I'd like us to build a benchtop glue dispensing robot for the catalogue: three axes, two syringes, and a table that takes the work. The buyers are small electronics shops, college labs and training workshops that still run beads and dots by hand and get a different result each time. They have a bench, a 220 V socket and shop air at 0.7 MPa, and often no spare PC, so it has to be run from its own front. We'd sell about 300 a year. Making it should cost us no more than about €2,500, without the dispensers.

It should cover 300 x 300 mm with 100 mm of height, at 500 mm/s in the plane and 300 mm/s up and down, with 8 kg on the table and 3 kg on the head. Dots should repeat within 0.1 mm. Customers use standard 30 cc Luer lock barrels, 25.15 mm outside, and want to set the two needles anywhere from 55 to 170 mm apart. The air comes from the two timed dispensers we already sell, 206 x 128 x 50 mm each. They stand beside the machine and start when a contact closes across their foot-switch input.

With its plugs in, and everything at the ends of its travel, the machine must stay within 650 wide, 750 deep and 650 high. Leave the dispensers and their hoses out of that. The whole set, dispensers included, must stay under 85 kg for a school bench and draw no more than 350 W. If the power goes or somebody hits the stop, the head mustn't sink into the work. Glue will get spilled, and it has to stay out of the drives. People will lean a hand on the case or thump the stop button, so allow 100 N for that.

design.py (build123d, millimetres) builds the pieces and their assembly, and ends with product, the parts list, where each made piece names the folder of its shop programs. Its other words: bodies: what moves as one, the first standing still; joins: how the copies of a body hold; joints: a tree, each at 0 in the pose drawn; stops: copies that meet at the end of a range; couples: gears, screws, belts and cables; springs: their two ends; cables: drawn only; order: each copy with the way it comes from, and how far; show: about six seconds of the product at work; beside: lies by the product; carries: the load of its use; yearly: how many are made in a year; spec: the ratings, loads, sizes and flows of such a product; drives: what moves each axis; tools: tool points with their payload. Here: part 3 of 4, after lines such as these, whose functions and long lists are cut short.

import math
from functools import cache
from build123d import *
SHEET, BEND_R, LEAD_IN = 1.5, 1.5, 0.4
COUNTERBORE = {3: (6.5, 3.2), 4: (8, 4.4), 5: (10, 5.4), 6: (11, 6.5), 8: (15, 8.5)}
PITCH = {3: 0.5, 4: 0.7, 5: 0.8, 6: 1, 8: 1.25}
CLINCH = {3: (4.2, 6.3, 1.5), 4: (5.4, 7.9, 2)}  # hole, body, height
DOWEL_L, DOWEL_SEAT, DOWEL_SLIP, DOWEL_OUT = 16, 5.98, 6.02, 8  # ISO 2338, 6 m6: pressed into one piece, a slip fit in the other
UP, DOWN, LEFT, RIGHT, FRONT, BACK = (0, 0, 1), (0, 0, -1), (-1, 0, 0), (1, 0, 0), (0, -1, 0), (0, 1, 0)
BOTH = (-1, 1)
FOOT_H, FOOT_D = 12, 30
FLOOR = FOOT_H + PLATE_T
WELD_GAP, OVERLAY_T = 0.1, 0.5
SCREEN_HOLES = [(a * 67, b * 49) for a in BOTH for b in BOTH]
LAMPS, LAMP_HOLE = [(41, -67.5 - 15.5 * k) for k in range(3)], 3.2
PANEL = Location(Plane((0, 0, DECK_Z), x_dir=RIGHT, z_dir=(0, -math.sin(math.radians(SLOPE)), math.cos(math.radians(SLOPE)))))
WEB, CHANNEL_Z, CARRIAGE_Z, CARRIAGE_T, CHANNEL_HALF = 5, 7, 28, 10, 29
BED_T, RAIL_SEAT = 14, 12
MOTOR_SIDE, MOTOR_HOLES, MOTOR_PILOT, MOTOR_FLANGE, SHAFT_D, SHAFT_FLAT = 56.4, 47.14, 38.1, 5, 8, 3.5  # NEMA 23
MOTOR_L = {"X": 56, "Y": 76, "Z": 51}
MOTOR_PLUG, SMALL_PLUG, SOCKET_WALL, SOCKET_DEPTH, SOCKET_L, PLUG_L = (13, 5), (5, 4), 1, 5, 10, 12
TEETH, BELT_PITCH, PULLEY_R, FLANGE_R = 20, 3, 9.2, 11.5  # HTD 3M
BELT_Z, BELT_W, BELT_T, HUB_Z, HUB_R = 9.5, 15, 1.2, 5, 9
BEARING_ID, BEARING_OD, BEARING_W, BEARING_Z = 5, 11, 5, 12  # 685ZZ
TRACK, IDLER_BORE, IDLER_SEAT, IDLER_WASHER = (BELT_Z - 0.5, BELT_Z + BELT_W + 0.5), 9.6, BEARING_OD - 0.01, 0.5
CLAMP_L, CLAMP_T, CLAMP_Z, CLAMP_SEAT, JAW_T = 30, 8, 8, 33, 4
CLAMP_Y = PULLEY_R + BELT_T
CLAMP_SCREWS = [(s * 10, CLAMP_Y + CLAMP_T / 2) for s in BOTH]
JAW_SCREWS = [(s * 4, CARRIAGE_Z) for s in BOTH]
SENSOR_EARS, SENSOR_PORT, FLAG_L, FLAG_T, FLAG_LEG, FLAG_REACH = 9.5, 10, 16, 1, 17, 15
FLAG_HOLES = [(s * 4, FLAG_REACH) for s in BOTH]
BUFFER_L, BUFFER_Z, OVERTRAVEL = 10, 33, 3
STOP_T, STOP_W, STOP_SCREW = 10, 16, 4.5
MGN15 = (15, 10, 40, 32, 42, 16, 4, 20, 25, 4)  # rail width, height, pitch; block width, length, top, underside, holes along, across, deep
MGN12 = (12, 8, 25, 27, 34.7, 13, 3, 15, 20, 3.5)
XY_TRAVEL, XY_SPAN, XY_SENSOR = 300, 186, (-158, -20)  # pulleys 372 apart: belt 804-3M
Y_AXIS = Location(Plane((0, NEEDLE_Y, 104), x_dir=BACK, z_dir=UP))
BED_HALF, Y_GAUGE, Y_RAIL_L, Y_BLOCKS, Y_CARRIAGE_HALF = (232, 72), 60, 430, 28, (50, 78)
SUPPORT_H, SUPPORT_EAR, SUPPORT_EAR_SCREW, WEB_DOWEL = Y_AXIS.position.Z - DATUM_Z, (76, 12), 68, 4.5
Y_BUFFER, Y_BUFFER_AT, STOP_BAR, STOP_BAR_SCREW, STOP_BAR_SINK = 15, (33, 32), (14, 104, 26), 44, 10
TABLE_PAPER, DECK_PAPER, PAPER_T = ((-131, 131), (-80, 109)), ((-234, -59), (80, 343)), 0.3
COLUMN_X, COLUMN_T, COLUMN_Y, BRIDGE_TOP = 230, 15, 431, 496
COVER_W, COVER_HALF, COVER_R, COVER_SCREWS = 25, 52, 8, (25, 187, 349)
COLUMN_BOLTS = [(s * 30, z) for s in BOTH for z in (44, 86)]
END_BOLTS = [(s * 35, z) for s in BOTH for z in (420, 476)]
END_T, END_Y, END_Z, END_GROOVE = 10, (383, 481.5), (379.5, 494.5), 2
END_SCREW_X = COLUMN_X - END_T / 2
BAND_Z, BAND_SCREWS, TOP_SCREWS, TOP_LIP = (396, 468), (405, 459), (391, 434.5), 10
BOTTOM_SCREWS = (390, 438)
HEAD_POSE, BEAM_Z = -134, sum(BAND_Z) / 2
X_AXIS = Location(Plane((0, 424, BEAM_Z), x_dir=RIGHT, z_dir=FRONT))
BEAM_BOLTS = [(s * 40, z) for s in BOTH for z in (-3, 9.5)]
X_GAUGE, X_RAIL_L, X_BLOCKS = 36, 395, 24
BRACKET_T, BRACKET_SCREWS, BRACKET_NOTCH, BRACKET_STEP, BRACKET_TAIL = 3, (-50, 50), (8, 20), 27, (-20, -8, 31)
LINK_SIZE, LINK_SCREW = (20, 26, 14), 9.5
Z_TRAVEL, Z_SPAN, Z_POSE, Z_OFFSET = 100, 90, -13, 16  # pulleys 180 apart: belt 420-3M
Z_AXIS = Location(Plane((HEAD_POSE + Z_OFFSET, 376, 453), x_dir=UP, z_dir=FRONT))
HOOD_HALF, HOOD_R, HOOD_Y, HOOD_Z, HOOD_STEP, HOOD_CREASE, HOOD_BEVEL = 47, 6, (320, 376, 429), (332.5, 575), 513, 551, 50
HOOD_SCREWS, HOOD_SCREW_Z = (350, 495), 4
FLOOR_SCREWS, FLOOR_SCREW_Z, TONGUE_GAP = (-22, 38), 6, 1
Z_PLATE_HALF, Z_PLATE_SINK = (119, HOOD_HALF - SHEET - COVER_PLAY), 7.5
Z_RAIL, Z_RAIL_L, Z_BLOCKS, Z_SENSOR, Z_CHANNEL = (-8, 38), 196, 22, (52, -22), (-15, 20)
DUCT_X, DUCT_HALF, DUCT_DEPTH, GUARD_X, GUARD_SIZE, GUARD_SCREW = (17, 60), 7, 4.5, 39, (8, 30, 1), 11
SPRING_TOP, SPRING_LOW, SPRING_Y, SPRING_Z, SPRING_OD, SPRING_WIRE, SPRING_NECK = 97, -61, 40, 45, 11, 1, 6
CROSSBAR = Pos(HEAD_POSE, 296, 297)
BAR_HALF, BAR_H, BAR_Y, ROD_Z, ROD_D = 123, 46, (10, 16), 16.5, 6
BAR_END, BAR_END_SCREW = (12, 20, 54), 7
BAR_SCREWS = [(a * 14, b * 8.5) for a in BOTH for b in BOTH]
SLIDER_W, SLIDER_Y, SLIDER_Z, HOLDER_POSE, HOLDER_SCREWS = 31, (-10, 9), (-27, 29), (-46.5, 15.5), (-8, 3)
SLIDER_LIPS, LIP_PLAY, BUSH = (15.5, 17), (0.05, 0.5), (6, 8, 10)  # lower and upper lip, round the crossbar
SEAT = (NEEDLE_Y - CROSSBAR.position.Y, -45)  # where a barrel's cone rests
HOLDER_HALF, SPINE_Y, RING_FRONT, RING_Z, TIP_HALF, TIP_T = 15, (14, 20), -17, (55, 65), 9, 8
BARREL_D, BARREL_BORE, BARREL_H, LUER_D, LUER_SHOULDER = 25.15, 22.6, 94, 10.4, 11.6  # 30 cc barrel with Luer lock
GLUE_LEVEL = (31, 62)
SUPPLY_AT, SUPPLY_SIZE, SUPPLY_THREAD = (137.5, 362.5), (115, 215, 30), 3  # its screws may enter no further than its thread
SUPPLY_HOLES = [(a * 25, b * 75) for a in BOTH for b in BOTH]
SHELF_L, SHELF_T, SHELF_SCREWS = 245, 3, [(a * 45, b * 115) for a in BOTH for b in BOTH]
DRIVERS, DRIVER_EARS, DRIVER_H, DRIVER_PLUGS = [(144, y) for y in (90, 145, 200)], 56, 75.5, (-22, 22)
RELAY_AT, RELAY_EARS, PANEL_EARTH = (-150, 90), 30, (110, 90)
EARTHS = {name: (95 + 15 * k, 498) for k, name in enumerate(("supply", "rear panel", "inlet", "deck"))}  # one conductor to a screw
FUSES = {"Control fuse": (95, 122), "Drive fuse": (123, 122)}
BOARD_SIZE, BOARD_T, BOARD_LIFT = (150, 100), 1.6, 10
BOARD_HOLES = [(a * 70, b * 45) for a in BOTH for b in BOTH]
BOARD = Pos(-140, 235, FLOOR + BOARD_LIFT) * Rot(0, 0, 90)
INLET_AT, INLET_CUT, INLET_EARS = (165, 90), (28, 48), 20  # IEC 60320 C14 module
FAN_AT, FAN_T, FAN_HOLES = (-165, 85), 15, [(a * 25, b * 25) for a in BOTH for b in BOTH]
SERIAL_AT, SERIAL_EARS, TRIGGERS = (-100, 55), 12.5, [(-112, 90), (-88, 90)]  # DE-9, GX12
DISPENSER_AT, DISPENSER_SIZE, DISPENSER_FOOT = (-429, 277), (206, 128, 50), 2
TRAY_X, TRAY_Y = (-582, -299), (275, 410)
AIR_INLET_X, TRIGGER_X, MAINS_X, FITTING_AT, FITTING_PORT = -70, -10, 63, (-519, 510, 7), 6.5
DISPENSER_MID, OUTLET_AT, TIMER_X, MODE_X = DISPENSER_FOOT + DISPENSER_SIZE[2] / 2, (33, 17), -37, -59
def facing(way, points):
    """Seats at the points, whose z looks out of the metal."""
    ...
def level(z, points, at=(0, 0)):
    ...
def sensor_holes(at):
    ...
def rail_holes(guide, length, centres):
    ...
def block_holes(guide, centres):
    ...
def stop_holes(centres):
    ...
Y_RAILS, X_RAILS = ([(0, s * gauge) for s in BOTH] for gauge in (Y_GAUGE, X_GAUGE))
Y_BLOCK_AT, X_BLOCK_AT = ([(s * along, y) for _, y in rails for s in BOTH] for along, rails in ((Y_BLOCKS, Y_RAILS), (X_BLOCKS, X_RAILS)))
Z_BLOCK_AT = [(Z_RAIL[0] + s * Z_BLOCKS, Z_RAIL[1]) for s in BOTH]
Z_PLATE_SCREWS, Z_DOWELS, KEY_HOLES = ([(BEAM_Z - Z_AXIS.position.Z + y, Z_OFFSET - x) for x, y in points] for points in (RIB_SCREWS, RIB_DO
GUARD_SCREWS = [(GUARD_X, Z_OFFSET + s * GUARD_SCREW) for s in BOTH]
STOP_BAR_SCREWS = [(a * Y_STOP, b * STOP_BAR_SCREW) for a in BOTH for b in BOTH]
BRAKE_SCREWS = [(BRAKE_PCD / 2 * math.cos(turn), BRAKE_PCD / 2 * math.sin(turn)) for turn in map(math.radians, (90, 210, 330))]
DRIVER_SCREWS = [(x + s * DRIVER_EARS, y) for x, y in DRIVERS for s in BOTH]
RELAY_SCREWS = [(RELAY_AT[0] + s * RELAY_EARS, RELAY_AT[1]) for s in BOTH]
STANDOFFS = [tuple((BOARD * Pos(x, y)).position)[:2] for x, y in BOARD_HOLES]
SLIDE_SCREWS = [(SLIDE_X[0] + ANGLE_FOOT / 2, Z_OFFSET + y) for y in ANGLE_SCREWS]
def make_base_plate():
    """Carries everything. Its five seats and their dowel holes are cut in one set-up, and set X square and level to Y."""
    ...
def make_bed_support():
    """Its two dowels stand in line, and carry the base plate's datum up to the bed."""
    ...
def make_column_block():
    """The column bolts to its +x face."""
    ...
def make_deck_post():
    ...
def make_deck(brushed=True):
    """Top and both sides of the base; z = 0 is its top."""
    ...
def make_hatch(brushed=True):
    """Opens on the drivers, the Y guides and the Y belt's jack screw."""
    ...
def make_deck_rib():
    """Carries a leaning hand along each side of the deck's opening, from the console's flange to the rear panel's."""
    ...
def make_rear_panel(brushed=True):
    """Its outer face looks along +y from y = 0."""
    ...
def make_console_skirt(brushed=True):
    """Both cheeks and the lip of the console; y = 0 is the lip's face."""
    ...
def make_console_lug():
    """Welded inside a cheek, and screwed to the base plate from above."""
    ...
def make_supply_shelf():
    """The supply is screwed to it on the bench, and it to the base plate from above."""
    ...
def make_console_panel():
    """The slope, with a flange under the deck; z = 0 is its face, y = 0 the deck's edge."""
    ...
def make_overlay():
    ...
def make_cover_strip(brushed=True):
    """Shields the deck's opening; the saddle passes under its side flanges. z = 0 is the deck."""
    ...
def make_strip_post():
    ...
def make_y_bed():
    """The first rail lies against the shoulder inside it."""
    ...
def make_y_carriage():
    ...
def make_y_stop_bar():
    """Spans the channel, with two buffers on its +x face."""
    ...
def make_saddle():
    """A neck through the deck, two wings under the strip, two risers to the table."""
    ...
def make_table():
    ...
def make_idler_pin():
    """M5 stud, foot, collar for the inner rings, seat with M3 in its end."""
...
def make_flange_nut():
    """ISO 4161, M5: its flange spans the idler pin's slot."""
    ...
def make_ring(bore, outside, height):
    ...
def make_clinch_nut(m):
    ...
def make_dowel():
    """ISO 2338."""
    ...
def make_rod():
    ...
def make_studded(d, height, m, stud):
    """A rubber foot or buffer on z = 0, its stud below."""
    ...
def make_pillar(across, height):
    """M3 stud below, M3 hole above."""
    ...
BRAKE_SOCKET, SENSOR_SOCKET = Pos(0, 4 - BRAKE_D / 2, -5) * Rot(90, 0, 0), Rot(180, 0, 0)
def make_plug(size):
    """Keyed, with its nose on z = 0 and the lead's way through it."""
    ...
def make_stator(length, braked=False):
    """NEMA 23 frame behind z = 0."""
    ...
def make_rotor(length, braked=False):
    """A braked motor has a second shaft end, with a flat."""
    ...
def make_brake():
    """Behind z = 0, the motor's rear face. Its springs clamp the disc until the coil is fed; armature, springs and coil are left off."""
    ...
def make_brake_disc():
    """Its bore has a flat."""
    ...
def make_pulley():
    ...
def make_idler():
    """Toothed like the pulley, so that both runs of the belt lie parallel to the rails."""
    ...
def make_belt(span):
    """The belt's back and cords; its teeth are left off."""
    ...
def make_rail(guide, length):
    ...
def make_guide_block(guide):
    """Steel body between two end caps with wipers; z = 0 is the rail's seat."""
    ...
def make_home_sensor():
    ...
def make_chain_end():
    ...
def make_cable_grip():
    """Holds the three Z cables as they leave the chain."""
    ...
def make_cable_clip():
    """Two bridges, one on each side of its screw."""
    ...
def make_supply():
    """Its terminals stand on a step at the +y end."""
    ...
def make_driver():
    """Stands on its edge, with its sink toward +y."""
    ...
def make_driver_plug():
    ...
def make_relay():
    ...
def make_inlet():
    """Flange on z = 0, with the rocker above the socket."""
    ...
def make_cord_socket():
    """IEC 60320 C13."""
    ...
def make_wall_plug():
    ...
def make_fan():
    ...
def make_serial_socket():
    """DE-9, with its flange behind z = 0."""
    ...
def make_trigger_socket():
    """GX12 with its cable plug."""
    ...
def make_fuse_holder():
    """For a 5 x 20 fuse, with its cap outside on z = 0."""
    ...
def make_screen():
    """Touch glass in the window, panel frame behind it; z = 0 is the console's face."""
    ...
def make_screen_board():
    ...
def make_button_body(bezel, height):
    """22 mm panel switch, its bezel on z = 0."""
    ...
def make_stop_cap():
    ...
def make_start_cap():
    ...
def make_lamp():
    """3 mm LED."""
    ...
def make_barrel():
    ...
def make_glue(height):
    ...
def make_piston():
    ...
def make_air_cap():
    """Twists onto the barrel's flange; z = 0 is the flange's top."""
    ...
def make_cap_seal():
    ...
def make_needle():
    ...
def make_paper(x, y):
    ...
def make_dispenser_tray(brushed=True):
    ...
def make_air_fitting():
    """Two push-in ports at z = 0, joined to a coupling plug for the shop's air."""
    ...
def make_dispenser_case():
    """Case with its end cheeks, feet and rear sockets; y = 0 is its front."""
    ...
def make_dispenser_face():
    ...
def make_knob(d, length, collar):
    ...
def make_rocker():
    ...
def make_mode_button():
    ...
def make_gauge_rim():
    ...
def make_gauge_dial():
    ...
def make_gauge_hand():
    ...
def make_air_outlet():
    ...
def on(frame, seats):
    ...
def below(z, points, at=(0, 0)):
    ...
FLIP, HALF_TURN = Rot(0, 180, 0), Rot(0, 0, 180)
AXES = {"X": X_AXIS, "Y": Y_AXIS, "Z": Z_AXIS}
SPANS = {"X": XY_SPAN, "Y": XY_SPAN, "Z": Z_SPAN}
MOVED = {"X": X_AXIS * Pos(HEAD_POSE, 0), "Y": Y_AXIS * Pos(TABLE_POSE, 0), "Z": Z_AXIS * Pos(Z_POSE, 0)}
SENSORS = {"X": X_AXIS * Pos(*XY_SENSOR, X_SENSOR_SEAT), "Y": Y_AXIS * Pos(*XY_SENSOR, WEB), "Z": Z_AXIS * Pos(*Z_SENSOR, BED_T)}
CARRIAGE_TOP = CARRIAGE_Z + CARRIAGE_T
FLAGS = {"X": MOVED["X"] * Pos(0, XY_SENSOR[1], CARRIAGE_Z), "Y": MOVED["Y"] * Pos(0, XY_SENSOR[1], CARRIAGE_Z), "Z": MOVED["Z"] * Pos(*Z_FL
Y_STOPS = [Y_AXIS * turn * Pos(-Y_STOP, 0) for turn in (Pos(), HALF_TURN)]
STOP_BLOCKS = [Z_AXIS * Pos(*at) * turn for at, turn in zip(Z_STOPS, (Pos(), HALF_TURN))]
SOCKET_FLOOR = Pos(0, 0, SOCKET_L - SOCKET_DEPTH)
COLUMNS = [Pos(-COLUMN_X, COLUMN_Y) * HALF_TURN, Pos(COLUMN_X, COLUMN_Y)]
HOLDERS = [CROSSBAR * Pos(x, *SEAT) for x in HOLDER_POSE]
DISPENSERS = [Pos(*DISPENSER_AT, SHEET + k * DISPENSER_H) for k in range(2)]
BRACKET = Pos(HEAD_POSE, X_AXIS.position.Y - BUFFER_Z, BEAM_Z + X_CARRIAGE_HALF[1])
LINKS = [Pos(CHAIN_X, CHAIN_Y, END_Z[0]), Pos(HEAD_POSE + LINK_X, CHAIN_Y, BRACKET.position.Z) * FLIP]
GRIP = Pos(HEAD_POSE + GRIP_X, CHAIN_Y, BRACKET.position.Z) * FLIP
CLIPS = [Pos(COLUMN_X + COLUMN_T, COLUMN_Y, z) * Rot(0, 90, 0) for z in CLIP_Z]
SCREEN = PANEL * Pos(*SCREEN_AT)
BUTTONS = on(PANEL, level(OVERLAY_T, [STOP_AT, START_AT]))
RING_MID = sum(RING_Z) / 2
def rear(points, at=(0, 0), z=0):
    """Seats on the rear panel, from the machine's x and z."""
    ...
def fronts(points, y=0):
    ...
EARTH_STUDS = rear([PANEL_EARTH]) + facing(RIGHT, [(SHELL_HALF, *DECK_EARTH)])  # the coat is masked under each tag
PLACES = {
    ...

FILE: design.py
    "Belt clamp": [m * Pos(0, CLAMP_Y) for m in MOVED.values()],
    "Belt jaw": [m * Pos(0, PULLEY_R) for m in MOVED.values()],
    "Jaw screw": [at for m in MOVED.values() for at in on(m, facing(FRONT, [(x, PULLEY_R - JAW_T, z) for x, z in JAW_SCREWS]))],
    "Clamp screw": [at for m in MOVED.values() for at in on(m, level(CARRIAGE_TOP, CLAMP_SCREWS))],
    "Home sensor": list(SENSORS.values()),
    "Sensor plug": [s * SENSOR_SOCKET * SOCKET_FLOOR for s in SENSORS.values()],
    "Sensor screw": [at for s in SENSORS.values() for at in on(s, level(2.5, sensor_holes((0, 0))))],
    "Flag": list(FLAGS.values()),
    "Flag screw": [at for a, f in FLAGS.items() for at in on(f, level(0, FLAG_HOLES) if a == "Z" else below(-FLAG_T, FLAG_HOLES))],
    "Y stop bar": Y_STOPS,
    "Y stop screw": on(Y_AXIS, level(BED_T + STOP_BAR[2] - STOP_BAR_SINK, STOP_BAR_SCREWS)),
    "Y buffer": [at for bar in Y_STOPS for at in on(bar, facing(RIGHT, [(STOP_BAR[0] / 2, s * Y_BUFFER_AT[0], Y_BUFFER_AT[1]) for s in BOTH]))],
    "Stop block": STOP_BLOCKS,
    "Stop block screw": [at for s in STOP_BLOCKS for at in on(s, below(0, stop_holes([(0, 0)])))],
    "Buffer": [X_AXIS * at for s in BOTH for at in facing((-s, 0, 0), [(s * (COLUMN_X - END_T), 0, BUFFER_Z)])] + [s * facing(RIGHT, [(STOP_T / 2, 0, BUFFER_Z)])[0] for s in STOP_BLOCKS],
    "Column": COLUMNS,
    "Column foot screw": [at for c in COLUMNS for at in on(c, facing(RIGHT, [(COLUMN_T - COUNTERBORE[8][1], y, z) for y, z in COLUMN_BOLTS]))],
    "Column head screw": [at for c in COLUMNS for at in on(c, facing(RIGHT, [(COLUMN_T - COUNTERBORE[6][1], y, z) for y, z in END_BOLTS]))],
    "Cable clip": CLIPS,
    "Clip screw": [c * Pos(0, 0, 2) for c in CLIPS],
    "Column cover": COLUMNS,
    "Column cap": [c * Pos(0, 0, END_Z[1]) for c in COLUMNS],
    "Column cover screw": [at for c in COLUMNS for s in BOTH for at in on(c, facing((0, s, 0), [(COLUMN_T / 2, s * COVER_HALF, z) for z in COVER_SCREWS]))],
    "Left end plate": [Pos(-COLUMN_X, X_AXIS.position.Y, BEAM_Z)],
    "Right end plate": [Pos(COLUMN_X, X_AXIS.position.Y, BEAM_Z)],
    "Beam": [X_AXIS],
    "Beam screw": [at for s in BOTH for at in on(X_AXIS, facing((s, 0, 0), [(s * (COLUMN_X - 5.2), y, z) for y, z in BEAM_BOLTS]))],
    "Band": [Pos(0, END_Y[0], BEAM_Z)],
    "Band screw": facing(FRONT, [(s * END_SCREW_X, END_Y[0] - SHEET, z) for s in BOTH for z in BAND_SCREWS]),
    "Top cover": [Pos(0, END_Y[0], BRIDGE_TOP)],
    "Top cover screw": facing(UP, [(s * END_SCREW_X, y, BRIDGE_TOP) for s in BOTH for y in TOP_SCREWS]) + facing(BACK, [(s * END_SCREW_X, END_Y[1] + SHEET, z) for s in BOTH for z in BAND_SCREWS]),
    "Bottom cover": [Pos(0, END_Y[0], END_Z[0])],
    "Bottom cover screw": below(END_Z[0] - SHEET, [(s * END_SCREW_X, y) for s in BOTH for y in BOTTOM_SCREWS]),
    "X rail": on(X_AXIS, level(X_SEAT, X_RAILS)),
    "X rail screw": on(X_AXIS, level(X_SEAT + MGN12[1] - 4.5, rail_holes(MGN12, X_RAIL_L, X_RAILS))),
    "X block": on(MOVED["X"], level(X_SEAT, X_BLOCK_AT)),
    "X block screw": on(MOVED["X"], level(CARRIAGE_TOP - COUNTERBORE[3][1], block_holes(MGN12, X_BLOCK_AT))),
    "X carriage": [MOVED["X"] * Pos(0, 0, CARRIAGE_Z)],
    "Z dowel": on(Z_AXIS, level(WEB_DOWEL - DOWEL_L, Z_DOWELS)),
    "Chain bracket": [BRACKET],
    "Chain bracket screw": on(BRACKET, [(x, 0, BRACKET_T) for x in BRACKET_SCREWS]),
    "Chain end": LINKS,
    "Chain end screw": [at for link, t in zip(LINKS, (SHEET, BRACKET_T)) for at in on(link, below(-t, [(0, s * LINK_SCREW) for s in BOTH]))],
    "Cable grip": [GRIP],
    "Cable grip screw": on(GRIP, below(-BRACKET_T, [(0, s * LINK_SCREW) for s in BOTH])),
    "Cable guard": [Z_AXIS * Pos(GUARD_X, Z_OFFSET, -GUARD_SIZE[2])],
    "Cable guard screw": on(Z_AXIS, below(-GUARD_SIZE[2], GUARD_SCREWS)),
    "Z plate": [Z_AXIS],
    "Z plate screw": on(Z_AXIS, level(BED_T - Z_PLATE_SINK, Z_PLATE_SCREWS)),
    "Z rail": [Z_AXIS * Pos(*Z_RAIL, RAIL_SEAT)],
    "Z rail screw": on(Z_AXIS, level(RAIL_SEAT + MGN15[1] - 4.5, rail_holes(MGN15, Z_RAIL_L, [Z_RAIL]))),
    "Z block": on(MOVED["Z"], level(RAIL_SEAT, Z_BLOCK_AT)),
    "Z block screw": on(MOVED["Z"], level(CARRIAGE_TOP - COUNTERBORE[3][1], block_holes(MGN15, Z_BLOCK_AT))),
    "Z slide": [MOVED["Z"] * Pos(0, 0, CARRIAGE_Z)],
    "Long spring post": [Z_AXIS * Pos(SPRING_TOP, SPRING_Y, RAIL_SEAT)],
    "Short spring post": [MOVED["Z"] * Pos(SPRING_LOW, SPRING_Y, CARRIAGE_TOP)],
    "Spring post screw": on(Z_AXIS, below(0, [(SPRING_TOP, SPRING_Y)])) + on(MOVED["Z"], below(CARRIAGE_Z, [(SPRING_LOW, SPRING_Y)])),
    "Balance spring": on(MOVED["Z"], facing(RIGHT, [(SPRING_LOW + SPRING_NECK / 2, SPRING_Y, SPRING_Z)])),
    "Hood": [Pos(HEAD_POSE, HOOD_Y[0], HOOD_Z[0])],
    "Hood back": [Pos(HEAD_POSE, HOOD_Y[0], HOOD_Z[0])],
    "Hood cap": [Pos(HEAD_POSE, HOOD_Y[0], HOOD_Z[0])],
    "Hood floor": [Pos(HEAD_POSE, HOOD_Y[0], HOOD_Z[0])],
    "Hood floor screw": on(Z_AXIS, facing(LEFT, [(-Z_PLATE_HALF[0] - SHEET, y, FLOOR_SCREW_Z) for y in FLOOR_SCREWS])),
    "Hood screw": [at for s in BOTH for at in facing((s, 0, 0), [(HEAD_POSE + s * HOOD_HALF, HOOD_Y[1] - HOOD_SCREW_Z, z) for z in HOOD_SCREWS])],
    "Crossbar angle": [CROSSBAR * Pos(0, BAR_Y[1])],
    "Angle screw": on(MOVED["Z"], below(CARRIAGE_Z, SLIDE_SCREWS)),
    "Crossbar": [CROSSBAR],
    "Crossbar screw": on(CROSSBAR, facing(FRONT, [(x, BAR_Y[0], z) for x, z in BAR_SCREWS])),
    "Rod block": [CROSSBAR * Pos(s * BAR_END_X, 0) for s in BOTH],
    "Rod block screw": on(CROSSBAR, facing(BACK, [(a * BAR_END_X, BAR_Y[1], b * BAR_END_SCREW) for a in BOTH for b in BOTH])),
    "Rod": on(CROSSBAR, facing(RIGHT, [(2 - BAR_HALF, 0, s * ROD_Z) for s in BOTH])),
    "Rod set screw": on(CROSSBAR, facing(FRONT, [(a * BAR_END_X, -ROD_D / 2 - 6, b * ROD_Z) for a in BOTH for b in BOTH])),
    "Slider": [CROSSBAR * Pos(x, 0) for x in HOLDER_POSE],
    "Slider bush": [at for x in HOLDER_POSE for s in BOTH for at in on(CROSSBAR, facing((s, 0, 0), [(x + s * (SLIDER_W / 2 - BUSH[2]), 0, b * ROD_Z) for b in BOTH]))],
    "Slider set screw": [CROSSBAR * Pos(x, sum(BAR_Y) / 2, SLIDER_Z[1]) for x in HOLDER_POSE],
    "Syringe holder": HOLDERS,
    "Holder screw": [at for h in HOLDERS for at in on(h, facing(FRONT, [(0, SPINE_Y[0], z - SEAT[1]) for z in HOLDER_SCREWS]))],
    "Barrel thumb screw": [h * facing(FRONT, [(0, -BARREL_D / 2 - 8, RING_MID)])[0] for h in HOLDERS],
    "Tip thumb screw": [h * facing(FRONT, [(0, -LUER_D / 2 - 10, -TIP_T / 2)])[0] for h in HOLDERS],
    "Barrel": HOLDERS,
    "Needle": HOLDERS,
    "Red glue": HOLDERS[:1],
    "Pale glue": HOLDERS[1:],
    "Red piston": [HOLDERS[0] * Pos(0, 0, GLUE_LEVEL[0])],
    "White piston": [HOLDERS[1] * Pos(0, 0, GLUE_LEVEL[1])],
    "Black air cap": [HOLDERS[0] * Pos(0, 0, BARREL_H)],
    "Green air cap": [HOLDERS[1] * Pos(0, 0, BARREL_H)],
    "Cap seal": [h * Pos(0, 0, BARREL_H - 6.1) for h in HOLDERS],
    "Power supply": [Pos(*SUPPLY_AT, FLOOR + SHELF_T)],
    "Supply shelf": [Pos(*SUPPLY_AT, FLOOR)],
    "Shelf screw": on(Pos(), level(FLOOR + SHELF_T, SHELF_SCREWS, SUPPLY_AT)),
    "Supply screw": below(FLOOR, SUPPLY_HOLES, SUPPLY_AT),
    "Stepper driver": [Pos(x, y, FLOOR) for x, y in DRIVERS],
    "Driver plug": [Pos(x + dx, y, FLOOR + DRIVER_H) for x, y in DRIVERS for dx in DRIVER_PLUGS],
    "Stop relay": [Pos(*RELAY_AT, FLOOR)],
    "Unit screw": on(Pos(), level(FLOOR + 2.5, DRIVER_SCREWS + RELAY_SCREWS)),
    "Earth tag": [stud * Pos(0, 0, -SHEET) * FLIP for stud in EARTH_STUDS] + on(Pos(), level(FLOOR, EARTHS.values())),
    "Panel earth screw": EARTH_STUDS,
    "Panel earth nut": [stud * Pos(0, 0, -SHEET - 1.6) * FLIP for stud in EARTH_STUDS],
    "Earth screw": on(Pos(), level(FLOOR + 1.6, EARTHS.values())),
    "Board pillar": on(Pos(), level(FLOOR, STANDOFFS)),
    "Motion board": [BOARD],
    "Board screw": on(BOARD, level(BOARD_T, BOARD_HOLES)),
    "Mains inlet": rear([INLET_AT]),
    "Inlet nut": [at * FLIP for at in rear([(s * INLET_EARS, 0) for s in BOTH], INLET_AT, -SHEET)],
    "Inlet screw": rear([(s * INLET_EARS, 0) for s in BOTH], INLET_AT, 2.5),

    "Cord socket": rear([(0, -10)], INLET_AT) + [d * Pos(MAINS_X, DISPENSER_SIZE[1], DISPENSER_MID) * Rot(-90, 0, 0) for d in DISPENSERS],
    "Wall plug": [Pos(300, 620) * HALF_TURN, *(Pos(x, y) * Rot(0, 0, 90) for x, y in ((-345, 505), (-470, 570)))],
    "Fan": rear([FAN_AT], z=-SHEET),
    "Fan screw": rear(FAN_HOLES, FAN_AT),
    "Fan nut": [at * FLIP for at in rear(FAN_HOLES, FAN_AT, -SHEET - FAN_T)],
    "Serial socket": rear([SERIAL_AT], z=-SHEET),
    "Jack post": rear([(s * SERIAL_EARS, 0) for s in BOTH], SERIAL_AT),
    "Trigger socket": rear(TRIGGERS),
    "Trigger socket nut": [at * FLIP for at in rear(TRIGGERS, z=-SHEET)],
    **{name: rear([at]) for name, at in FUSES.items()},
    "Fuse nut": [at * FLIP for at in rear(FUSES.values(), z=-SHEET)],
    "Touch screen": [SCREEN],
    "Screen board": [SCREEN],
    "Screen standoff": on(SCREEN, below(0, SCREEN_HOLES)),
    "Screen screw": on(SCREEN, below(-9.6, SCREEN_HOLES)),
    "Stop button": BUTTONS[:1],
    "Stop button cap": [BUTTONS[0] * Pos(0, 0, 8)],
    "Start button": BUTTONS[1:],
    "Start button cap": [BUTTONS[1] * Pos(0, 0, 9)],
    "Button nut": [b * Pos(0, 0, -OVERLAY_T - SHEET) * FLIP for b in BUTTONS],
    "Lamp": on(PANEL, level(-SHEET - 1, LAMPS)),
    "Dispenser tray": [Pos(sum(TRAY_X) / 2, sum(TRAY_Y) / 2)],
    "Air fitting": [Pos(*FITTING_AT) * Rot(-90, 0, 0)],
    "Dispenser case": DISPENSERS,
    "Grey dispenser face": DISPENSERS[:1],
    "Black dispenser face": DISPENSERS[1:],
    "Power rocker": fronts([(-78, DISPENSER_MID)]),
    "Mode rocker": fronts([(MODE_X, DISPENSER_MID)])[:1],
    "Mode button": fronts([(MODE_X, DISPENSER_MID + 3)])[1:],
    "Dispenser knob": fronts([(TIMER_X, DISPENSER_MID), (OUTLET_AT[0], DISPENSER_MID + 10)]),
    "Regulator knob": fronts([(4, DISPENSER_MID - 2)]),
    **{f"Gauge {part}": fronts([(69, DISPENSER_MID + 1)]) for part in ("rim", "dial", "hand")},
    "Air outlet": fronts([OUTLET_AT]),
}

if __name__ == "__main__":
    assembly = Compound(children=[
        PLACES["Base plate"][0] * make_base_plate(),  # Base plate-1
        *[at * make_studded(FOOT_D, FOOT_H, 8, 10) for at in PLACES["Foot"]],  # Foot
        *[at * make_dowel() for at in PLACES["Base dowel"]],  # Base dowel
        *[at * make_bed_support() for at in PLACES["Bed support"]],  # Bed support
        *[at * make_cap_screw(6, 20) for at in PLACES["Support screw"]],  # Support screw
        *[at * make_dowel() for at in PLACES["Bed dowel"]],  # Bed dowel
        *[at * make_set_screw(6, 20) for at in PLACES["Post stud"]],  # Post stud
        *[at * make_deck_post() for at in PLACES["Deck post"]],  # Deck post
        *[at * make_column_block() for at in PLACES["Column block"]],  # Column block
        *[at * make_cap_screw(8, 80) for at in PLACES["Column block screw"]],  # Column block screw
        *[at * make_dowel() for at in PLACES["Column dowel"]],  # Column dowel
        *[at * make_dowel() for at in PLACES["Head dowel"]],  # Head dowel
        PLACES["Deck"][0] * make_deck(),  # Deck-1
        *[at * make_deck_rib() for at in PLACES["Deck rib"]],  # Deck rib
        *[at * make_button_screw(4, 8) for at in PLACES["Deck screw"]],  # Deck screw
        PLACES["Hatch"][0] * make_hatch(),  # Hatch-1
        *[at * make_clinch_nut(4) for at in PLACES["Hatch nut"]],  # Hatch nut
        *[at * make_button_screw(4, 8) for at in PLACES["Hatch screw"]],  # Hatch screw
        PLACES["Rear panel"][0] * make_rear_panel(),  # Rear panel-1
        *[at * make_clinch_nut(4) for at in PLACES["Rear panel nut"]],  # Rear panel nut
        *[at * make_button_screw(4, 8) for at in PLACES["Rear panel screw"]],  # Rear panel screw
        PLACES["Console skirt"][0] * make_console_skirt(),  # Console skirt-1
        PLACES["Console panel"][0] * make_console_panel(),  # Console panel-1
        *[at * make_clinch_nut(4) for at in PLACES["Console nut"]],  # Console nut
        *[at * make_console_lug() for at in PLACES["Console lug"]],  # Console lug
        *[at * make_cap_screw(4, 12) for at in PLACES["Console screw"]],  # Console screw
        PLACES["Overlay"][0] * make_overlay(),  # Overlay-1
        PLACES["Cover strip"][0] * make_cover_strip(),  # Cover strip-1
        *[at * make_strip_post() for at in PLACES["Strip post"]],  # Strip post
        *[at * make_button_screw(4, 8) for at in PLACES["Strip post screw"]],  # Strip post screw
        *[at * make_button_screw(4, 8) for at in PLACES["Strip screw"]],  # Strip screw
        PLACES["Y bed"][0] * make_y_bed(),  # Y bed-1
        *[at * make_cap_screw(6, 20) for at in PLACES["Bed screw"]],  # Bed screw
        *[at * make_rail(MGN15, Y_RAIL_L) for at in PLACES["Y rail"]],  # Y rail
        *[at * make_cap_screw(3, 10) for at in PLACES["Y rail screw"]],  # Y rail screw
        *[at * make_guide_block(MGN15) for at in PLACES["Y block"]],  # Y block
        *[at * make_cap_screw(3, 10) for at in PLACES["Y block screw"]],  # Y block screw
        PLACES["Y carriage"][0] * make_y_carriage(),  # Y carriage-1
        PLACES["Saddle"][0] * make_saddle(),  # Saddle-1
        *[at * make_cap_screw(5, 16) for at in PLACES["Saddle screw"]],  # Saddle screw
        *[at * make_dowel() for at in PLACES["Saddle dowel"]],  # Saddle dowel
        PLACES["Table"][0] * make_table(),  # Table-1
        *[at * make_countersunk_screw(5, 16) for at in PLACES["Table screw"]],  # Table screw
        PLACES["Paper"][0] * make_paper(*TABLE_PAPER),  # Paper-1
        PLACES["Spare paper"][0] * make_paper(*DECK_PAPER),  # Spare paper-1
        PLACES["X motor stator"][0] * make_stator(MOTOR_L["X"]),  # X motor stator-1
        PLACES["X motor rotor"][0] * make_rotor(MOTOR_L["X"]),  # X motor rotor-1
        PLACES["Y motor stator"][0] * make_stator(MOTOR_L["Y"]),  # Y motor stator-1
        PLACES["Y motor rotor"][0] * make_rotor(MOTOR_L["Y"]),  # Y motor rotor-1
        PLACES["Z motor stator"][0] * make_stator(MOTOR_L["Z"], braked=True),  # Z motor stator-1
        PLACES["Z motor rotor"][0] * make_rotor(MOTOR_L["Z"], braked=True),  # Z motor rotor-1
        *[at * make_plug(MOTOR_PLUG) for at in PLACES["Motor plug"]],  # Motor plug
        PLACES["Z brake"][0] * make_brake(),  # Z brake-1
        PLACES["Z brake disc"][0] * make_brake_disc(),  # Z brake disc-1
        *[at * make_cap_screw(3, 35) for at in PLACES["Brake screw"]],  # Brake screw
        PLACES["Brake plug"][0] * make_plug(SMALL_PLUG),  # Brake plug-1
        *[at * make_cap_screw(4, 12) for at in PLACES["Motor screw"]],  # Motor screw
        *[at * make_tensioner() for at in PLACES["Tensioner"]],  # Tensioner
        *[at * make_cap_screw(4, 12) for at in PLACES["Jack screw"]],  # Jack screw
        *[at * make_pulley() for at in PLACES["Pulley"]],  # Pulley
        *[at * make_set_screw(3, 5) for at in PLACES["Pulley set screw"]],  # Pulley set screw
        PLACES["X belt"][0] * make_belt(XY_SPAN),  # X belt-1
        PLACES["Y belt"][0] * make_belt(XY_SPAN),  # Y belt-1
        PLACES["Z belt"][0] * make_belt(Z_SPAN),  # Z belt-1
        *[at * make_idler() for at in PLACES["Idler"]],  # Idler
        *[at * make_idler_pin() for at in PLACES["Idler pin"]],  # Idler pin
        *[at * make_flange_nut() for at in PLACES["Idler nut"]],  # Idler nut
        *[at * make_ring(BEARING_ID, 6.9, BEARING_W) for at in PLACES["Idler bearing inner ring"]],  # Idler bearing inner ring
        *[at * make_ring(6.95, BEARING_OD, BEARING_W) for at in PLACES["Idler bearing outer ring"]],  # Idler bearing outer ring
        *[at * make_ring(3.2, 6, IDLER_WASHER) for at in PLACES["Idler washer"]],  # Idler washer
        *[at * make_button_screw(3, 6) for at in PLACES["Idler screw"]],  # Idler screw
        *[at * make_belt_clamp() for at in PLACES["Belt clamp"]],  # Belt clamp
        *[at * make_belt_jaw() for at in PLACES["Belt jaw"]],  # Belt jaw
        *[at * make_cap_screw(3, 10) for at in PLACES["Jaw screw"]],  # Jaw screw
        *[at * make_countersunk_screw(4, 12) for at in PLACES["Clamp screw"]],  # Clamp screw
        *[at * make_home_sensor() for at in PLACES["Home sensor"]],  # Home sensor
        *[at * make_plug(SMALL_PLUG) for at in PLACES["Sensor plug"]],  # Sensor plug
        *[at * make_button_screw(3, 6) for at in PLACES["Sensor screw"]],  # Sensor screw
        *[at * make_flag() for at in PLACES["Flag"]],  # Flag
        *[at * make_button_screw(3, 6) for at in PLACES["Flag screw"]],  # Flag screw
        *[at * make_y_stop_bar() for at in PLACES["Y stop bar"]],  # Y stop bar
        *[at * make_cap_screw(5, 25) for at in PLACES["Y stop screw"]],  # Y stop screw
        *[at * make_studded(Y_BUFFER, Y_BUFFER, 4, 10) for at in PLACES["Y buffer"]],  # Y buffer
        *[at * make_stop_block() for at in PLACES["Stop block"]],  # Stop block
        *[at * make_cap_screw(4, 20) for at in PLACES["Stop block screw"]],  # Stop block screw
        *[at * make_studded(10, BUFFER_L, 4, 8) for at in PLACES["Buffer"]],  # Buffer
        *[at * make_column() for at in PLACES["Column"]],  # Column
        *[at * make_cap_screw(8, 20) for at in PLACES["Column foot screw"]],  # Column foot screw
        *[at * make_cap_screw(6, 16) for at in PLACES["Column head screw"]],  # Column head screw
        *[at * make_cable_clip() for at in PLACES["Cable clip"]],  # Cable clip
        *[at * make_button_screw(3, 16) for at in PLACES["Clip screw"]],  # Clip screw
        *[at * make_column_cover() for at in PLACES["Column cover"]],  # Column cover
        *[at * make_column_cap() for at in PLACES["Column cap"]],  # Column cap
        *[at * make_button_screw(4, 8) for at in PLACES["Column cover screw"]],  # Column cover screw
        PLACES["Left end plate"][0] * make_left_end_plate(),  # Left end plate-1
        PLACES["Right end plate"][0] * make_right_end_plate(),  # Right end plate-1
        PLACES["Beam"][0] * make_beam(),  # Beam-1
        *[at * make_cap_screw(5, 16) for at in PLACES["Beam screw"]],  # Beam screw
        PLACES["Band"][0] * make_band(),  # Band-1
        *[at * make_button_screw(4, 8) for at in PLACES["Band screw"]],  # Band screw
        PLACES["Top cover"][0] * make_top_cover(),  # Top cover-1
        *[at * make_button_screw(4, 8) for at in PLACES["Top cover screw"]],  # Top cover screw
        PLACES["Bottom cover"][0] * make_bottom_cover(),  # Bottom cover-1
        *[at * make_button_screw(4, 8) for at in PLACES["Bottom cover screw"]],  # Bottom cover screw
        *[at * make_rail(MGN12, X_RAIL_L) for at in PLACES["X rail"]],  # X rail
        *[at * make_cap_screw(3, 10) for at in PLACES["X rail screw"]],  # X rail screw
        *[at * make_guide_block(MGN12) for at in PLACES["X block"]],  # X block
        *[at * make_cap_screw(3, 10) for at in PLACES["X block screw"]],  # X block screw
        PLACES["X carriage"][0] * make_x_carriage(),  # X carriage-1
        *[at * make_dowel() for at in PLACES["Z dowel"]],  # Z dowel
        PLACES["Chain bracket"][0] * make_chain_bracket(),  # Chain bracket-1
        *[at * make_button_screw(3, 8) for at in PLACES["Chain bracket screw"]],  # Chain bracket screw
        *[at * make_chain_end() for at in PLACES["Chain end"]],  # Chain end
        *[at * make_button_screw(3, 8) for at in PLACES["Chain end screw"]],  # Chain end screw
        PLACES["Cable grip"][0] * make_cable_grip(),  # Cable grip-1
        *[at * make_button_screw(3, 8) for at in PLACES["Cable grip screw"]],  # Cable grip screw
        PLACES["Cable guard"][0] * make_cable_guard(),  # Cable guard-1
        *[at * make_button_screw(3, 6) for at in PLACES["Cable guard screw"]],  # Cable guard screw
        PLACES["Z plate"][0] * make_z_plate(),  # Z plate-1
        *[at * make_cap_screw(5, 16) for at in PLACES["Z plate screw"]],  # Z plate screw
        PLACES["Z rail"][0] * make_rail(MGN15, Z_RAIL_L),  # Z rail-1
        *[at * make_cap_screw(3, 10) for at in PLACES["Z rail screw"]],  # Z rail screw
        *[at * make_guide_block(MGN15) for at in PLACES["Z block"]],  # Z block
        *[at * make_cap_screw(3, 10) for at in PLACES["Z block screw"]],  # Z block screw
        PLACES["Z slide"][0] * make_z_slide(),  # Z slide-1
        PLACES["Long spring post"][0] * make_long_spring_post(),  # Long spring post-1
        PLACES["Short spring post"][0] * make_short_spring_post(),  # Short spring post-1
        *[at * make_cap_screw(4, 20) for at in PLACES["Spring post screw"]],  # Spring post screw
        PLACES["Balance spring"][0] * make_balance_spring(),  # Balance spring-1
        PLACES["Hood"][0] * make_hood(),  # Hood-1
        PLACES["Hood back"][0] * make_hood_back(),  # Hood back-1
        PLACES["Hood cap"][0] * make_hood_cap(),  # Hood cap-1
        PLACES["Hood floor"][0] * make_hood_floor(),  # Hood floor-1
        *[at * make_button_screw(3, 8) for at in PLACES["Hood floor screw"]],  # Hood floor screw
        *[at * make_button_screw(4, 8) for at in PLACES["Hood screw"]],  # Hood screw
        PLACES["Crossbar angle"][0] * make_crossbar_angle(),  # Crossbar angle-1
        *[at * make_cap_screw(4, 20) for at in PLACES["Angle screw"]],  # Angle screw
        PLACES["Crossbar"][0] * make_crossbar(),  # Crossbar-1
        *[at * make_countersunk_screw(4, 12) for at in PLACES["Crossbar screw"]],  # Crossbar screw
        *[at * make_rod_block() for at in PLACES["Rod block"]],  # Rod block
        *[at * make_cap_screw(4, 12) for at in PLACES["Rod block screw"]],  # Rod block screw
        *[at * make_rod() for at in PLACES["Rod"]],  # Rod
        *[at * make_set_screw(4, 6) for at in PLACES["Rod set screw"]],  # Rod set screw
        *[at * make_slider() for at in PLACES["Slider"]],  # Slider
        *[at * make_ring(BUSH[0] + 0.04, BUSH[1] + 0.04, BUSH[2]) for at in PLACES["Slider bush"]],  # Slider bush
        *[at * make_set_screw(4, 6) for at in PLACES["Slider set screw"]],  # Slider set screw
        *[at * make_syringe_holder() for at in PLACES["Syringe holder"]],  # Syringe holder
        *[at * make_countersunk_screw(4, 12) for at in PLACES["Holder screw"]],  # Holder screw
        *[at * make_thumb_screw(10, 8) for at in PLACES["Barrel thumb screw"]],  # Barrel thumb screw
        *[at * make_thumb_screw(7, 10) for at in PLACES["Tip thumb screw"]],  # Tip thumb screw
        *[at * make_barrel() for at in PLACES["Barrel"]],  # Barrel
        *[at * make_needle() for at in PLACES["Needle"]],  # Needle
        PLACES["Red glue"][0] * make_glue(GLUE_LEVEL[0]),  # Red glue-1
        PLACES["Pale glue"][0] * make_glue(GLUE_LEVEL[1]),  # Pale glue-1
        PLACES["Red piston"][0] * make_piston(),  # Red piston-1
        PLACES["White piston"][0] * make_piston(),  # White piston-1
        PLACES["Black air cap"][0] * make_air_cap(),  # Black air cap-1
        PLACES["Green air cap"][0] * make_air_cap(),  # Green air cap-1
        *[at * make_cap_seal() for at in PLACES["Cap seal"]],  # Cap seal
        PLACES["Power supply"][0] * make_supply(),  # Power supply-1
        PLACES["Supply shelf"][0] * make_supply_shelf(),  # Supply shelf-1
        *[at * make_cap_screw(4, 12) for at in PLACES["Shelf screw"]],  # Shelf screw
        *[at * make_button_screw(4, 6) for at in PLACES["Supply screw"]],  # Supply screw
        *[at * make_driver() for at in PLACES["Stepper driver"]],  # Stepper driver
        *[at * make_driver_plug() for at in PLACES["Driver plug"]],  # Driver plug
        PLACES["Stop relay"][0] * make_relay(),  # Stop relay-1
        *[at * make_cap_screw(4, 12) for at in PLACES["Unit screw"]],  # Unit screw
        *[at * make_ring(4.3, 9, 1.6) for at in PLACES["Earth tag"]],  # Earth tag
        *[at * make_button_screw(4, 8) for at in PLACES["Panel earth screw"]],  # Panel earth screw
        *[at * make_nut(4, 7, 3.2) for at in PLACES["Panel earth nut"]],  # Panel earth nut
        *[at * make_cap_screw(4, 12) for at in PLACES["Earth screw"]],  # Earth screw
        *[at * make_pillar(5.5, BOARD_LIFT) for at in PLACES["Board pillar"]],  # Board pillar
        PLACES["Motion board"][0] * make_motion_board(),  # Motion board-1
        *[at * make_button_screw(3, 6) for at in PLACES["Board screw"]],  # Board screw
        PLACES["Mains inlet"][0] * make_inlet(),  # Mains inlet-1
        *[at * make_clinch_nut(3) for at in PLACES["Inlet nut"]],  # Inlet nut
        *[at * make_button_screw(3, 8) for at in PLACES["Inlet screw"]],  # Inlet screw
        *[at * make_cord_socket() for at in PLACES["Cord socket"]],  # Cord socket
        *[at * make_wall_plug() for at in PLACES["Wall plug"]],  # Wall plug
        PLACES["Fan"][0] * make_fan(),  # Fan-1
        *[at * make_button_screw(4, 20) for at in PLACES["Fan screw"]],  # Fan screw
        *[at * make_nut(4, 7, 3.2) for at in PLACES["Fan nut"]],  # Fan nut
        PLACES["Serial socket"][0] * make_serial_socket(),  # Serial socket-1
        *[at * make_pillar(4.75, 5) for at in PLACES["Jack post"]],  # Jack post
        *[at * make_trigger_socket() for at in PLACES["Trigger socket"]],  # Trigger socket
        *[at * make_nut(12, 15, 3) for at in PLACES["Trigger socket nut"]],  # Trigger socket nut
        PLACES["Control fuse"][0] * make_fuse_holder(),  # Control fuse-1
        PLACES["Drive fuse"][0] * make_fuse_holder(),  # Drive fuse-1
        *[at * make_nut(12, 15, 3) for at in PLACES["Fuse nut"]],  # Fuse nut
        PLACES["Touch screen"][0] * make_screen(),  # Touch screen-1
        PLACES["Screen board"][0] * make_screen_board(),  # Screen board-1
        *[at * make_ring(3, CLINCH[3][0], 8) for at in PLACES["Screen standoff"]],  # Screen standoff
        *[at * make_button_screw(3, 6) for at in PLACES["Screen screw"]],  # Screen screw
        PLACES["Stop button"][0] * make_button_body(29, 8),  # Stop button-1
        PLACES["Stop button cap"][0] * make_stop_cap(),  # Stop button cap-1
        PLACES["Start button"][0] * make_button_body(27, 9),  # Start button-1
        PLACES["Start button cap"][0] * make_start_cap(),  # Start button cap-1
        *[at * make_nut(22, 27, 5) for at in PLACES["Button nut"]],  # Button nut
        *[at * make_lamp() for at in PLACES["Lamp"]],  # Lamp
        PLACES["Dispenser tray"][0] * make_dispenser_tray(),  # Dispenser tray-1
        PLACES["Air fitting"][0] * make_air_fitting(),  # Air fitting-1
        *[at * make_dispenser_case() for at in PLACES["Dispenser case"]],  # Dispenser case
        PLACES["Grey dispenser face"][0] * make_dispenser_face(),  # Grey dispenser face-1
        PLACES["Black dispenser face"][0] * make_dispenser_face(),  # Black dispenser face-1
        *[at * make_rocker() for at in PLACES["Power rocker"]],  # Power rocker
        PLACES["Mode rocker"][0] * make_rocker(),  # Mode rocker-1
        PLACES["Mode button"][0] * make_mode_button(),  # Mode button-1
        *[at * make_knob(14, 15, 15) for at in PLACES["Dispenser knob"]],  # Dispenser knob
        *[at * make_knob(24, 32, 32) for at in PLACES["Regulator knob"]],  # Regulator knob
        *[at * make_gauge_rim() for at in PLACES["Gauge rim"]],  # Gauge rim
        *[at * make_gauge_dial() for at in PLACES["Gauge dial"]],  # Gauge dial
        *[at * make_gauge_hand() for at in PLACES["Gauge hand"]],  # Gauge hand
        *[at * make_air_outlet() for at in PLACES["Air outlet"]],  # Air outlet
    ])


# ================================================================ the product
def every(*names):
    return [f"{name}-{k + 1}" for name in names for k in range(len(PLACES[name]))]


def share(axis, *names):
    """One axis's copies of pieces that all three have."""
    k = "XYZ".index(axis)
    return [c for name in names for n in [len(PLACES[name]) // 3] for c in every(name)[k * n:(k + 1) * n]]


def place(copy):
    name, _, k = copy.rpartition("-")
    return PLACES[name][int(k) - 1]


def spot(frame, x=0, y=0, z=0):
    return [round(v, 3) for v in (frame * Pos(x, y, z)).position]


def way(frame, x=0, y=0, z=1):
    return [round(v, 6) + 0 for v in (frame * Pos(x, y, z)).position - frame.position]


def put(copies, direction=UP, travel=60):
    return {"put": [copies] if isinstance(copies, str) else copies, "from": list(direction), "travel": travel}


def fit(copies, travel=30):
    """Screws, nuts and the like, each along its own axis."""
    ways = {}
    for c in copies:
        ways.setdefault(tuple(way(place(c))), []).append(c)
    return [put(some, direction, travel) for direction, some in ways.items()]


def group(name, steps, direction, travel):
    return [{"group": name, "steps": steps}, put("@" + name, direction, travel)]


def made(folder, material, finish, **more):
    return {"folder": folder, "material": material, "finish": finish, **more}


def bought(name, finish, material, grams, **more):
    return {"bought": name, "finish": finish, "material": material, "grams": grams, **more}


def tapped(m, points, depth, pitch=None, male=False):
    """Threads that run from the points along z."""
    return [{"male": male, "d": m, "pitch": pitch or PITCH[m], "from": list(p), "to": [*p[:2], p[2] + depth]} for p in points]


def guide_unit(axis, name, guide, length, grams_a_metre, block_grams):
    name = f"{name} profile rail guide, {length} long, with two blocks"
    return {f"{axis} rail": bought(name, "steel", "bearing steel 100Cr6", round(grams_a_metre * length / 1000)),
            f"{axis} block": bought(name, "steel", "bearing steel 100Cr6", block_grams, threads=tapped(3, level(guide[5], block_holes(guide, [(0, 0)])), -guide[9]))}


def motor_unit(axis, torque, grams, braked=False):
    name = f"stepper motor NEMA 23, 57 x {MOTOR_L[axis]}, 1.8 deg, {torque} N m, 3 A" + ", with rear shaft" * braked
    threads = {"threads": tapped(3, level(-MOTOR_L[axis], BRAKE_SCREWS), 8)} if braked else {}
    return {f"{axis} motor stator": bought(name, "black paint", "steel", round(0.7 * grams), **threads),
            f"{axis} motor rotor": bought(name, "steel", "steel", round(0.3 * grams))}


ALU, STEEL, TURNING_STEEL, COVER = "aluminium 6061-T6", "mild steel S235", "free-cutting steel 11SMnPb30", "steel DC01"
WHITE, ANODISED = "#e4e8ea paint", "aluminium"
SYRINGE = "30 cc dispensing syringe, filled, with piston, air cap and 20 G needle"
DISPENSER = "982 timed air dispenser, 220 V 10 W, 0.7 MPa"
SCREEN_UNIT, DRIVER_UNIT = "5.7 inch touch screen, RS-232, 24 V 4 W", "DM542 microstepping driver, 20 to 50 V, 4.2 A"
STOP_UNIT, START_UNIT = "emergency stop button 22 mm, latching, 1 NC, 24 V 5 A", "push button 22 mm, 1 NO, 24 V 5 A"
CORD_UNIT = "mains cord 3 x 0.75, 250 V 10 A, with C13 socket and plug"
BRAKE_UNIT = "spring-applied holding brake 47 x 32, 0.75 N m, 24 V 6.6 W"
BUTTON_THREAD = tapped(22, [(0, 0, 0)], -18, 1, True)

PIECES = {
    **{name: made(name.lower().replace(" ", "_"), material, finish) for material, finish, names in (
        (STEEL, "dark grey paint", ["Base plate"]),
        (STEEL, "blackened steel", ["Bed support", "Column block"]),
        (TURNING_STEEL, "blackened steel", ["Deck post", "Idler pin", "Long spring post", "Short spring post"]),
        (COVER, WHITE, ["Deck", "Rear panel", "Console skirt", "Console panel", "Cover strip", "Column cover", "Column cap", "Band", "Top cover", "Bottom cover", "Hood", "Hood back", "Hood cap",
                        "Hood floor", "Deck rib", "Dispenser tray", "Hatch", "Console lug"]),
        (COVER, "zinc steel", ["Flag", "Chain bracket", "Cable guard", "Supply shelf"]),
        (ALU, ANODISED, ["Strip post", "Y bed", "Y carriage", "Saddle", "Table", "Belt clamp", "Belt jaw", "Stop block", "Column", "Left end plate", "Right end plate", "X carriage", "Y stop bar",
                         "Tensioner", "Z plate", "Z slide", "Crossbar angle", "Crossbar", "Rod block", "Slider", "Syringe holder"]),
        (ALU, "#23283a anodised", ["Beam"]),
        ("PC", "#1f2a70 plastic", ["Overlay"]),
        ("spring steel", "steel", ["Balance spring"]),
        ("FR4", "green", ["Motion board"])) for name in names},
    **{name: {"bought": size, **({"finish": "stainless steel"} if size.startswith(("ISO7380", "ISO10642", "ISO4026")) else {})} for size, names in {
        "ISO4762 M3x10": ["Y rail screw", "X rail screw", "Z rail screw", "Y block screw", "X block screw", "Z block screw", "Jaw screw"],
        "ISO4762 M3x35": ["Brake screw"],
        "ISO4762 M4x12": ["Unit screw", "Earth screw", "Rod block screw", "Motor screw", "Jack screw", "Console screw", "Shelf screw"],
        "ISO4762 M4x20": ["Stop block screw", "Spring post screw", "Angle screw"],
        "ISO4762 M5x16": ["Saddle screw", "Beam screw", "Z plate screw"],
        "ISO4762 M5x25": ["Y stop screw"],
        "ISO4762 M6x20": ["Support screw", "Bed screw"],
        "ISO4762 M6x16": ["Column head screw"],
        "ISO4762 M8x20": ["Column foot screw"],
        "ISO4762 M8x80": ["Column block screw"],
        "ISO7380 M3x6": ["Idler screw", "Sensor screw", "Flag screw", "Board screw", "Screen screw", "Cable guard screw"],
        "ISO7380 M3x8": ["Chain bracket screw", "Chain end screw", "Inlet screw", "Hood floor screw", "Cable grip screw"],
        "ISO7380 M3x16": ["Clip screw"],
        "ISO7380 M4x6": ["Supply screw"],
        "ISO7380 M4x8": ["Deck screw", "Rear panel screw", "Hatch screw", "Strip post screw", "Strip screw", "Column cover screw", "Band screw", "Top cover screw", "Bottom cover screw", "Hood screw", "Panel earth screw"],
        "ISO7380 M4x20": ["Fan screw"],
        "ISO10642 M4x12": ["Clamp screw", "Crossbar screw", "Holder screw"],
        "ISO10642 M5x16": ["Table screw"],
        "ISO4026 M3x5": ["Pulley set screw"],
        "ISO4026 M4x6": ["Rod set screw", "Slider set screw"],
        "ISO4026 M6x20": ["Post stud"],
        "ISO2338 6x16": ["Base dowel", "Bed dowel", "Saddle dowel", "Column dowel", "Head dowel", "Z dowel"],
        "CLINCH M4": ["Rear panel nut", "Console nut", "Hatch nut"],
        "CLINCH M3": ["Inlet nut"],
        "STANDOFF M3x8": ["Screen standoff"],
        "LED 3": ["Lamp"],
        "BEARING 685": ["Idler bearing inner ring", "Idler bearing outer ring"],
        "ISO4032 M4": ["Panel earth nut", "Fan nut"],
    }.items() for name in names},
    **guide_unit("X", "MGN12C", MGN12, X_RAIL_L, 650, 34), **guide_unit("Y", "MGN15C", MGN15, Y_RAIL_L, 1060, 59), **guide_unit("Z", "MGN15C", MGN15, Z_RAIL_L, 1060, 59),
    **motor_unit("X", 1.26, 720), **motor_unit("Y", 1.9, 1080), **motor_unit("Z", 0.9, 620, braked=True),
    **{f"{a} belt": bought(f"toothed belt HTD {4 * SPANS[a] + TEETH * BELT_PITCH}-3M-15, 3 mm pitch", "black rubber", "rubber CR", round(SPANS[a] / 6)) for a in AXES},
    "Pulley": bought("toothed pulley HTD 3M, 20 teeth, bore 8", "aluminium", ALU, 14, threads=[{"male": False, "d": 3, "pitch": 0.5, "from": [x * HUB_R, y * HUB_R, HUB_Z], "to": [x * SHAFT_FLAT, y * SHAFT_FLAT, HUB_Z]} for x, y in ((1, 0), (0, 1))]),
    "Idler": bought("toothed idler pulley HTD 3M, 20 teeth, seat 11 N7", "aluminium", ALU, 8),
    "Idler nut": bought("flange nut ISO 4161 M5, class 8", "zinc steel", "steel", 2, threads=tapped(5, [(0, 0, 0)], 5)),
    "Idler washer": bought("washer ISO 7092 M3", "stainless steel", "stainless steel 304", 0.1),
    "Z brake": bought(BRAKE_UNIT, "blackened steel", "steel", 270), "Z brake disc": bought(BRAKE_UNIT, "steel", "steel", 30),
    "Motor plug": bought("keyed crimp plug, 4 poles, 5 A", "white plastic", "PA6 V0", 1),
    **{name: bought("keyed crimp plug, 3 poles, 1 A", "white plastic", "PA6 V0", 0.3) for name in ("Sensor plug", "Brake plug")},
    "Slider bush": bought("plain polymer bush 6 x 8 x 10, self-lubricating", "#4a4a4c plastic", "acetal (POM)", 0.3),
    "Foot": bought("rubber foot 30 x 12 with M8 stud", "black rubber", "steel and rubber", 22, threads=tapped(8, [(0, 0, 0)], -10, male=True)),
    "Buffer": bought("rubber buffer 10 x 10 with M4 stud", "black rubber", "steel and rubber", 3, threads=tapped(4, [(0, 0, 0)], -8, male=True)),
    "Y buffer": bought("rubber buffer 15 x 15, 70 Shore A, with M4 stud", "black rubber", "steel and rubber", 6, threads=tapped(4, [(0, 0, 0)], -10, male=True)),
    "Home sensor": bought("slotted optical home switch, 5 mm gap, 24 V 15 mA, NPN", "black plastic", "PBT-GF30", 6),
    "Chain end": bought("end link of a cable chain 12 x 13, with M3 inserts", "black plastic", "PA6-GF30", 6, threads=tapped(3, [(0, s * LINK_SCREW, 0) for s in BOTH], 7)),
    "Cable grip": bought("strain relief clamp for three cables, with M3 inserts", "black plastic", "PA6-GF30", 4, threads=tapped(3, [(0, s * LINK_SCREW, 0) for s in BOTH], 7)),
    "Cable clip": bought("double cable clip, screw mount", "white plastic", "PA6", 2),
    "Rod": bought("ground rod 6 e7 x 242", "stainless steel", "stainless steel 304", 54),
    "Barrel thumb screw": bought("knurled thumb screw M3 x 8", "stainless steel", "stainless steel 303", 3, threads=tapped(3, [(0, 0, 0)], -8, male=True)),
    "Tip thumb screw": bought("knurled thumb screw M3 x 10", "stainless steel", "stainless steel 303", 2, threads=tapped(3, [(0, 0, 0)], -10, male=True)),
    "Barrel": bought(SYRINGE, "clear", "PP", 11), "Needle": bought(SYRINGE, "stainless steel", "stainless steel 304", 1),
    "Red glue": bought(SYRINGE, "#6e1226 plastic", "epoxy", 14), "Pale glue": bought(SYRINGE, "#d9d5ad plastic", "epoxy", 27),
    "Red piston": bought(SYRINGE, "#c81e46 plastic", "HDPE", 2), "White piston": bought(SYRINGE, "white plastic", "HDPE", 2),
    "Black air cap": bought(SYRINGE, "black plastic", "acetal (POM)", 12), "Green air cap": bought(SYRINGE, "#1d7a4e plastic", "acetal (POM)", 12),
    "Cap seal": bought(SYRINGE, "black rubber", "rubber FKM", 1),
    **{name: bought("sheet of paper", "white paper", "card", 4, prop=True) for name in ("Paper", "Spare paper")},
    "Power supply": bought("power supply LRS-350-24, 110/220 V to 24 V 14.6 A", "aluminium", "aluminium 5052-H32", 760, threads=tapped(4, level(0, SUPPLY_HOLES), SUPPLY_THREAD)),
    "Stepper driver": bought(DRIVER_UNIT, "black paint", "aluminium 6063-T6", 260), "Driver plug": bought(DRIVER_UNIT, "#2f8f4e plastic", "PA6 V0", 10),
    "Stop relay": bought("power relay, coil 24 V 1.9 W with diode, two contacts 25 A", "black plastic", "PBT-GF30 V0", 90),
    "Earth tag": bought("earth ring terminal M4 with toothed washer", "brass", "brass C260", 0.7),
    "Board pillar": bought("hexagon spacer M3 x 10, male and female", "brass", "brass C360", 2, threads=tapped(3, [(0, 0, 0)], -6, male=True) + tapped(3, [(0, 0, BOARD_LIFT)], -7)),
    "Jack post": bought("D-sub jack post M3, 5 high", "steel", "brass C360", 1, threads=tapped(3, [(0, 0, 0)], -6, male=True)),
    "Mains inlet": bought("IEC C14 mains inlet with fuse 5 A, switch and filter, 250 V", "black plastic", "PA6 V0", 75),
    "Cord socket": bought(CORD_UNIT, "black plastic", "PVC", 30), "Wall plug": bought(CORD_UNIT, "black plastic", "PVC", 35),
    "Fan": bought("fan 60 x 15, 24 V 2 W", "black plastic", "PBT-GF30 V0", 45),
    "Serial socket": bought("DE-9 socket with M3 inserts", "steel", "steel", 9, threads=tapped(3, [(s * SERIAL_EARS, 0, 0) for s in BOTH], -4.5)),
    "Trigger socket": bought("GX12 two-pole socket and plug", "chrome", "zinc", 16, threads=tapped(12, [(0, 0, 0)], -9, 1, True)),
    **{name: bought("panel nut M12 x 1", "chrome", "brass C360", 2, threads=tapped(12, [(0, 0, 0)], 3, 1)) for name in ("Trigger socket nut", "Fuse nut")},
    **{name: bought(f"panel fuse holder with fuse 5 x 20, {amps} A slow", "black plastic", "PBT-GF30 V0", 8, threads=tapped(12, [(0, 0, 0)], -10, 1, True)) for name, amps in (("Control fuse", 2), ("Drive fuse", 10))},
    "Touch screen": bought(SCREEN_UNIT, "#4f74f2 plastic", "glass", 220), "Screen board": bought(SCREEN_UNIT, "#1c6b3a plastic", "FR4", 70),
    "Stop button": bought(STOP_UNIT, "black plastic", "PA6 V0", 35, threads=BUTTON_THREAD), "Stop button cap": bought(STOP_UNIT, "#d8342a plastic", "PC", 10),
    "Start button": bought(START_UNIT, "chrome", "zinc", 35, threads=BUTTON_THREAD), "Start button cap": bought(START_UNIT, "#2c8468 plastic", "PC", 2),
    "Button nut": bought("panel nut M22 x 1", "black plastic", "PA6-GF30", 3, threads=tapped(22, [(0, 0, 0)], 5, 1)),
    "Air fitting": bought("push-in Y fitting 6 mm with coupling plug, 1 MPa", "black plastic", "PBT-GF30", 18),
    "Dispenser case": bought(DISPENSER, "#1b1b1d paint", "steel", 1500),
    **{name: bought(DISPENSER, finish, material, grams) for name, finish, material, grams in (
        ("Grey dispenser face", "#77746f paint", "steel", 70), ("Black dispenser face", "#1b1b1d paint", "steel", 70), ("Power rocker", "#d8342a plastic", "PC", 4), ("Mode rocker", "#2f9e62 plastic", "PC", 4),
        ("Mode button", "#2f9e62 plastic", "PC", 2), ("Dispenser knob", "black plastic", "ABS", 4), ("Regulator knob", "black plastic", "ABS", 50), ("Gauge rim", "chrome", "steel", 15), ("Gauge dial", "white paint", "steel", 25),
        ("Gauge hand", "black paint", "steel", 0.1), ("Air outlet", "#2b3f9e plastic", "acetal (POM)", 8))},
}

SYRINGES = [["Barrel-1", "Red glue-1", "Red piston-1", "Black air cap-1", "Cap seal-1", "Needle-1"], ["Barrel-2", "Pale glue-1", "White piston-1", "Green air cap-1", "Cap seal-2", "Needle-2"]]
HOLDER_NAMES = ("left holder", "right holder")
CLAMPED = ("Belt clamp", "Belt jaw", "Jaw screw", "Clamp screw", "Flag", "Flag screw")


def half(k, *names):
    """The left or right copies of pieces that come in pairs."""
    return [c for name in names for n in [len(PLACES[name]) // 2] for c in every(name)[k * n:(k + 1) * n]]
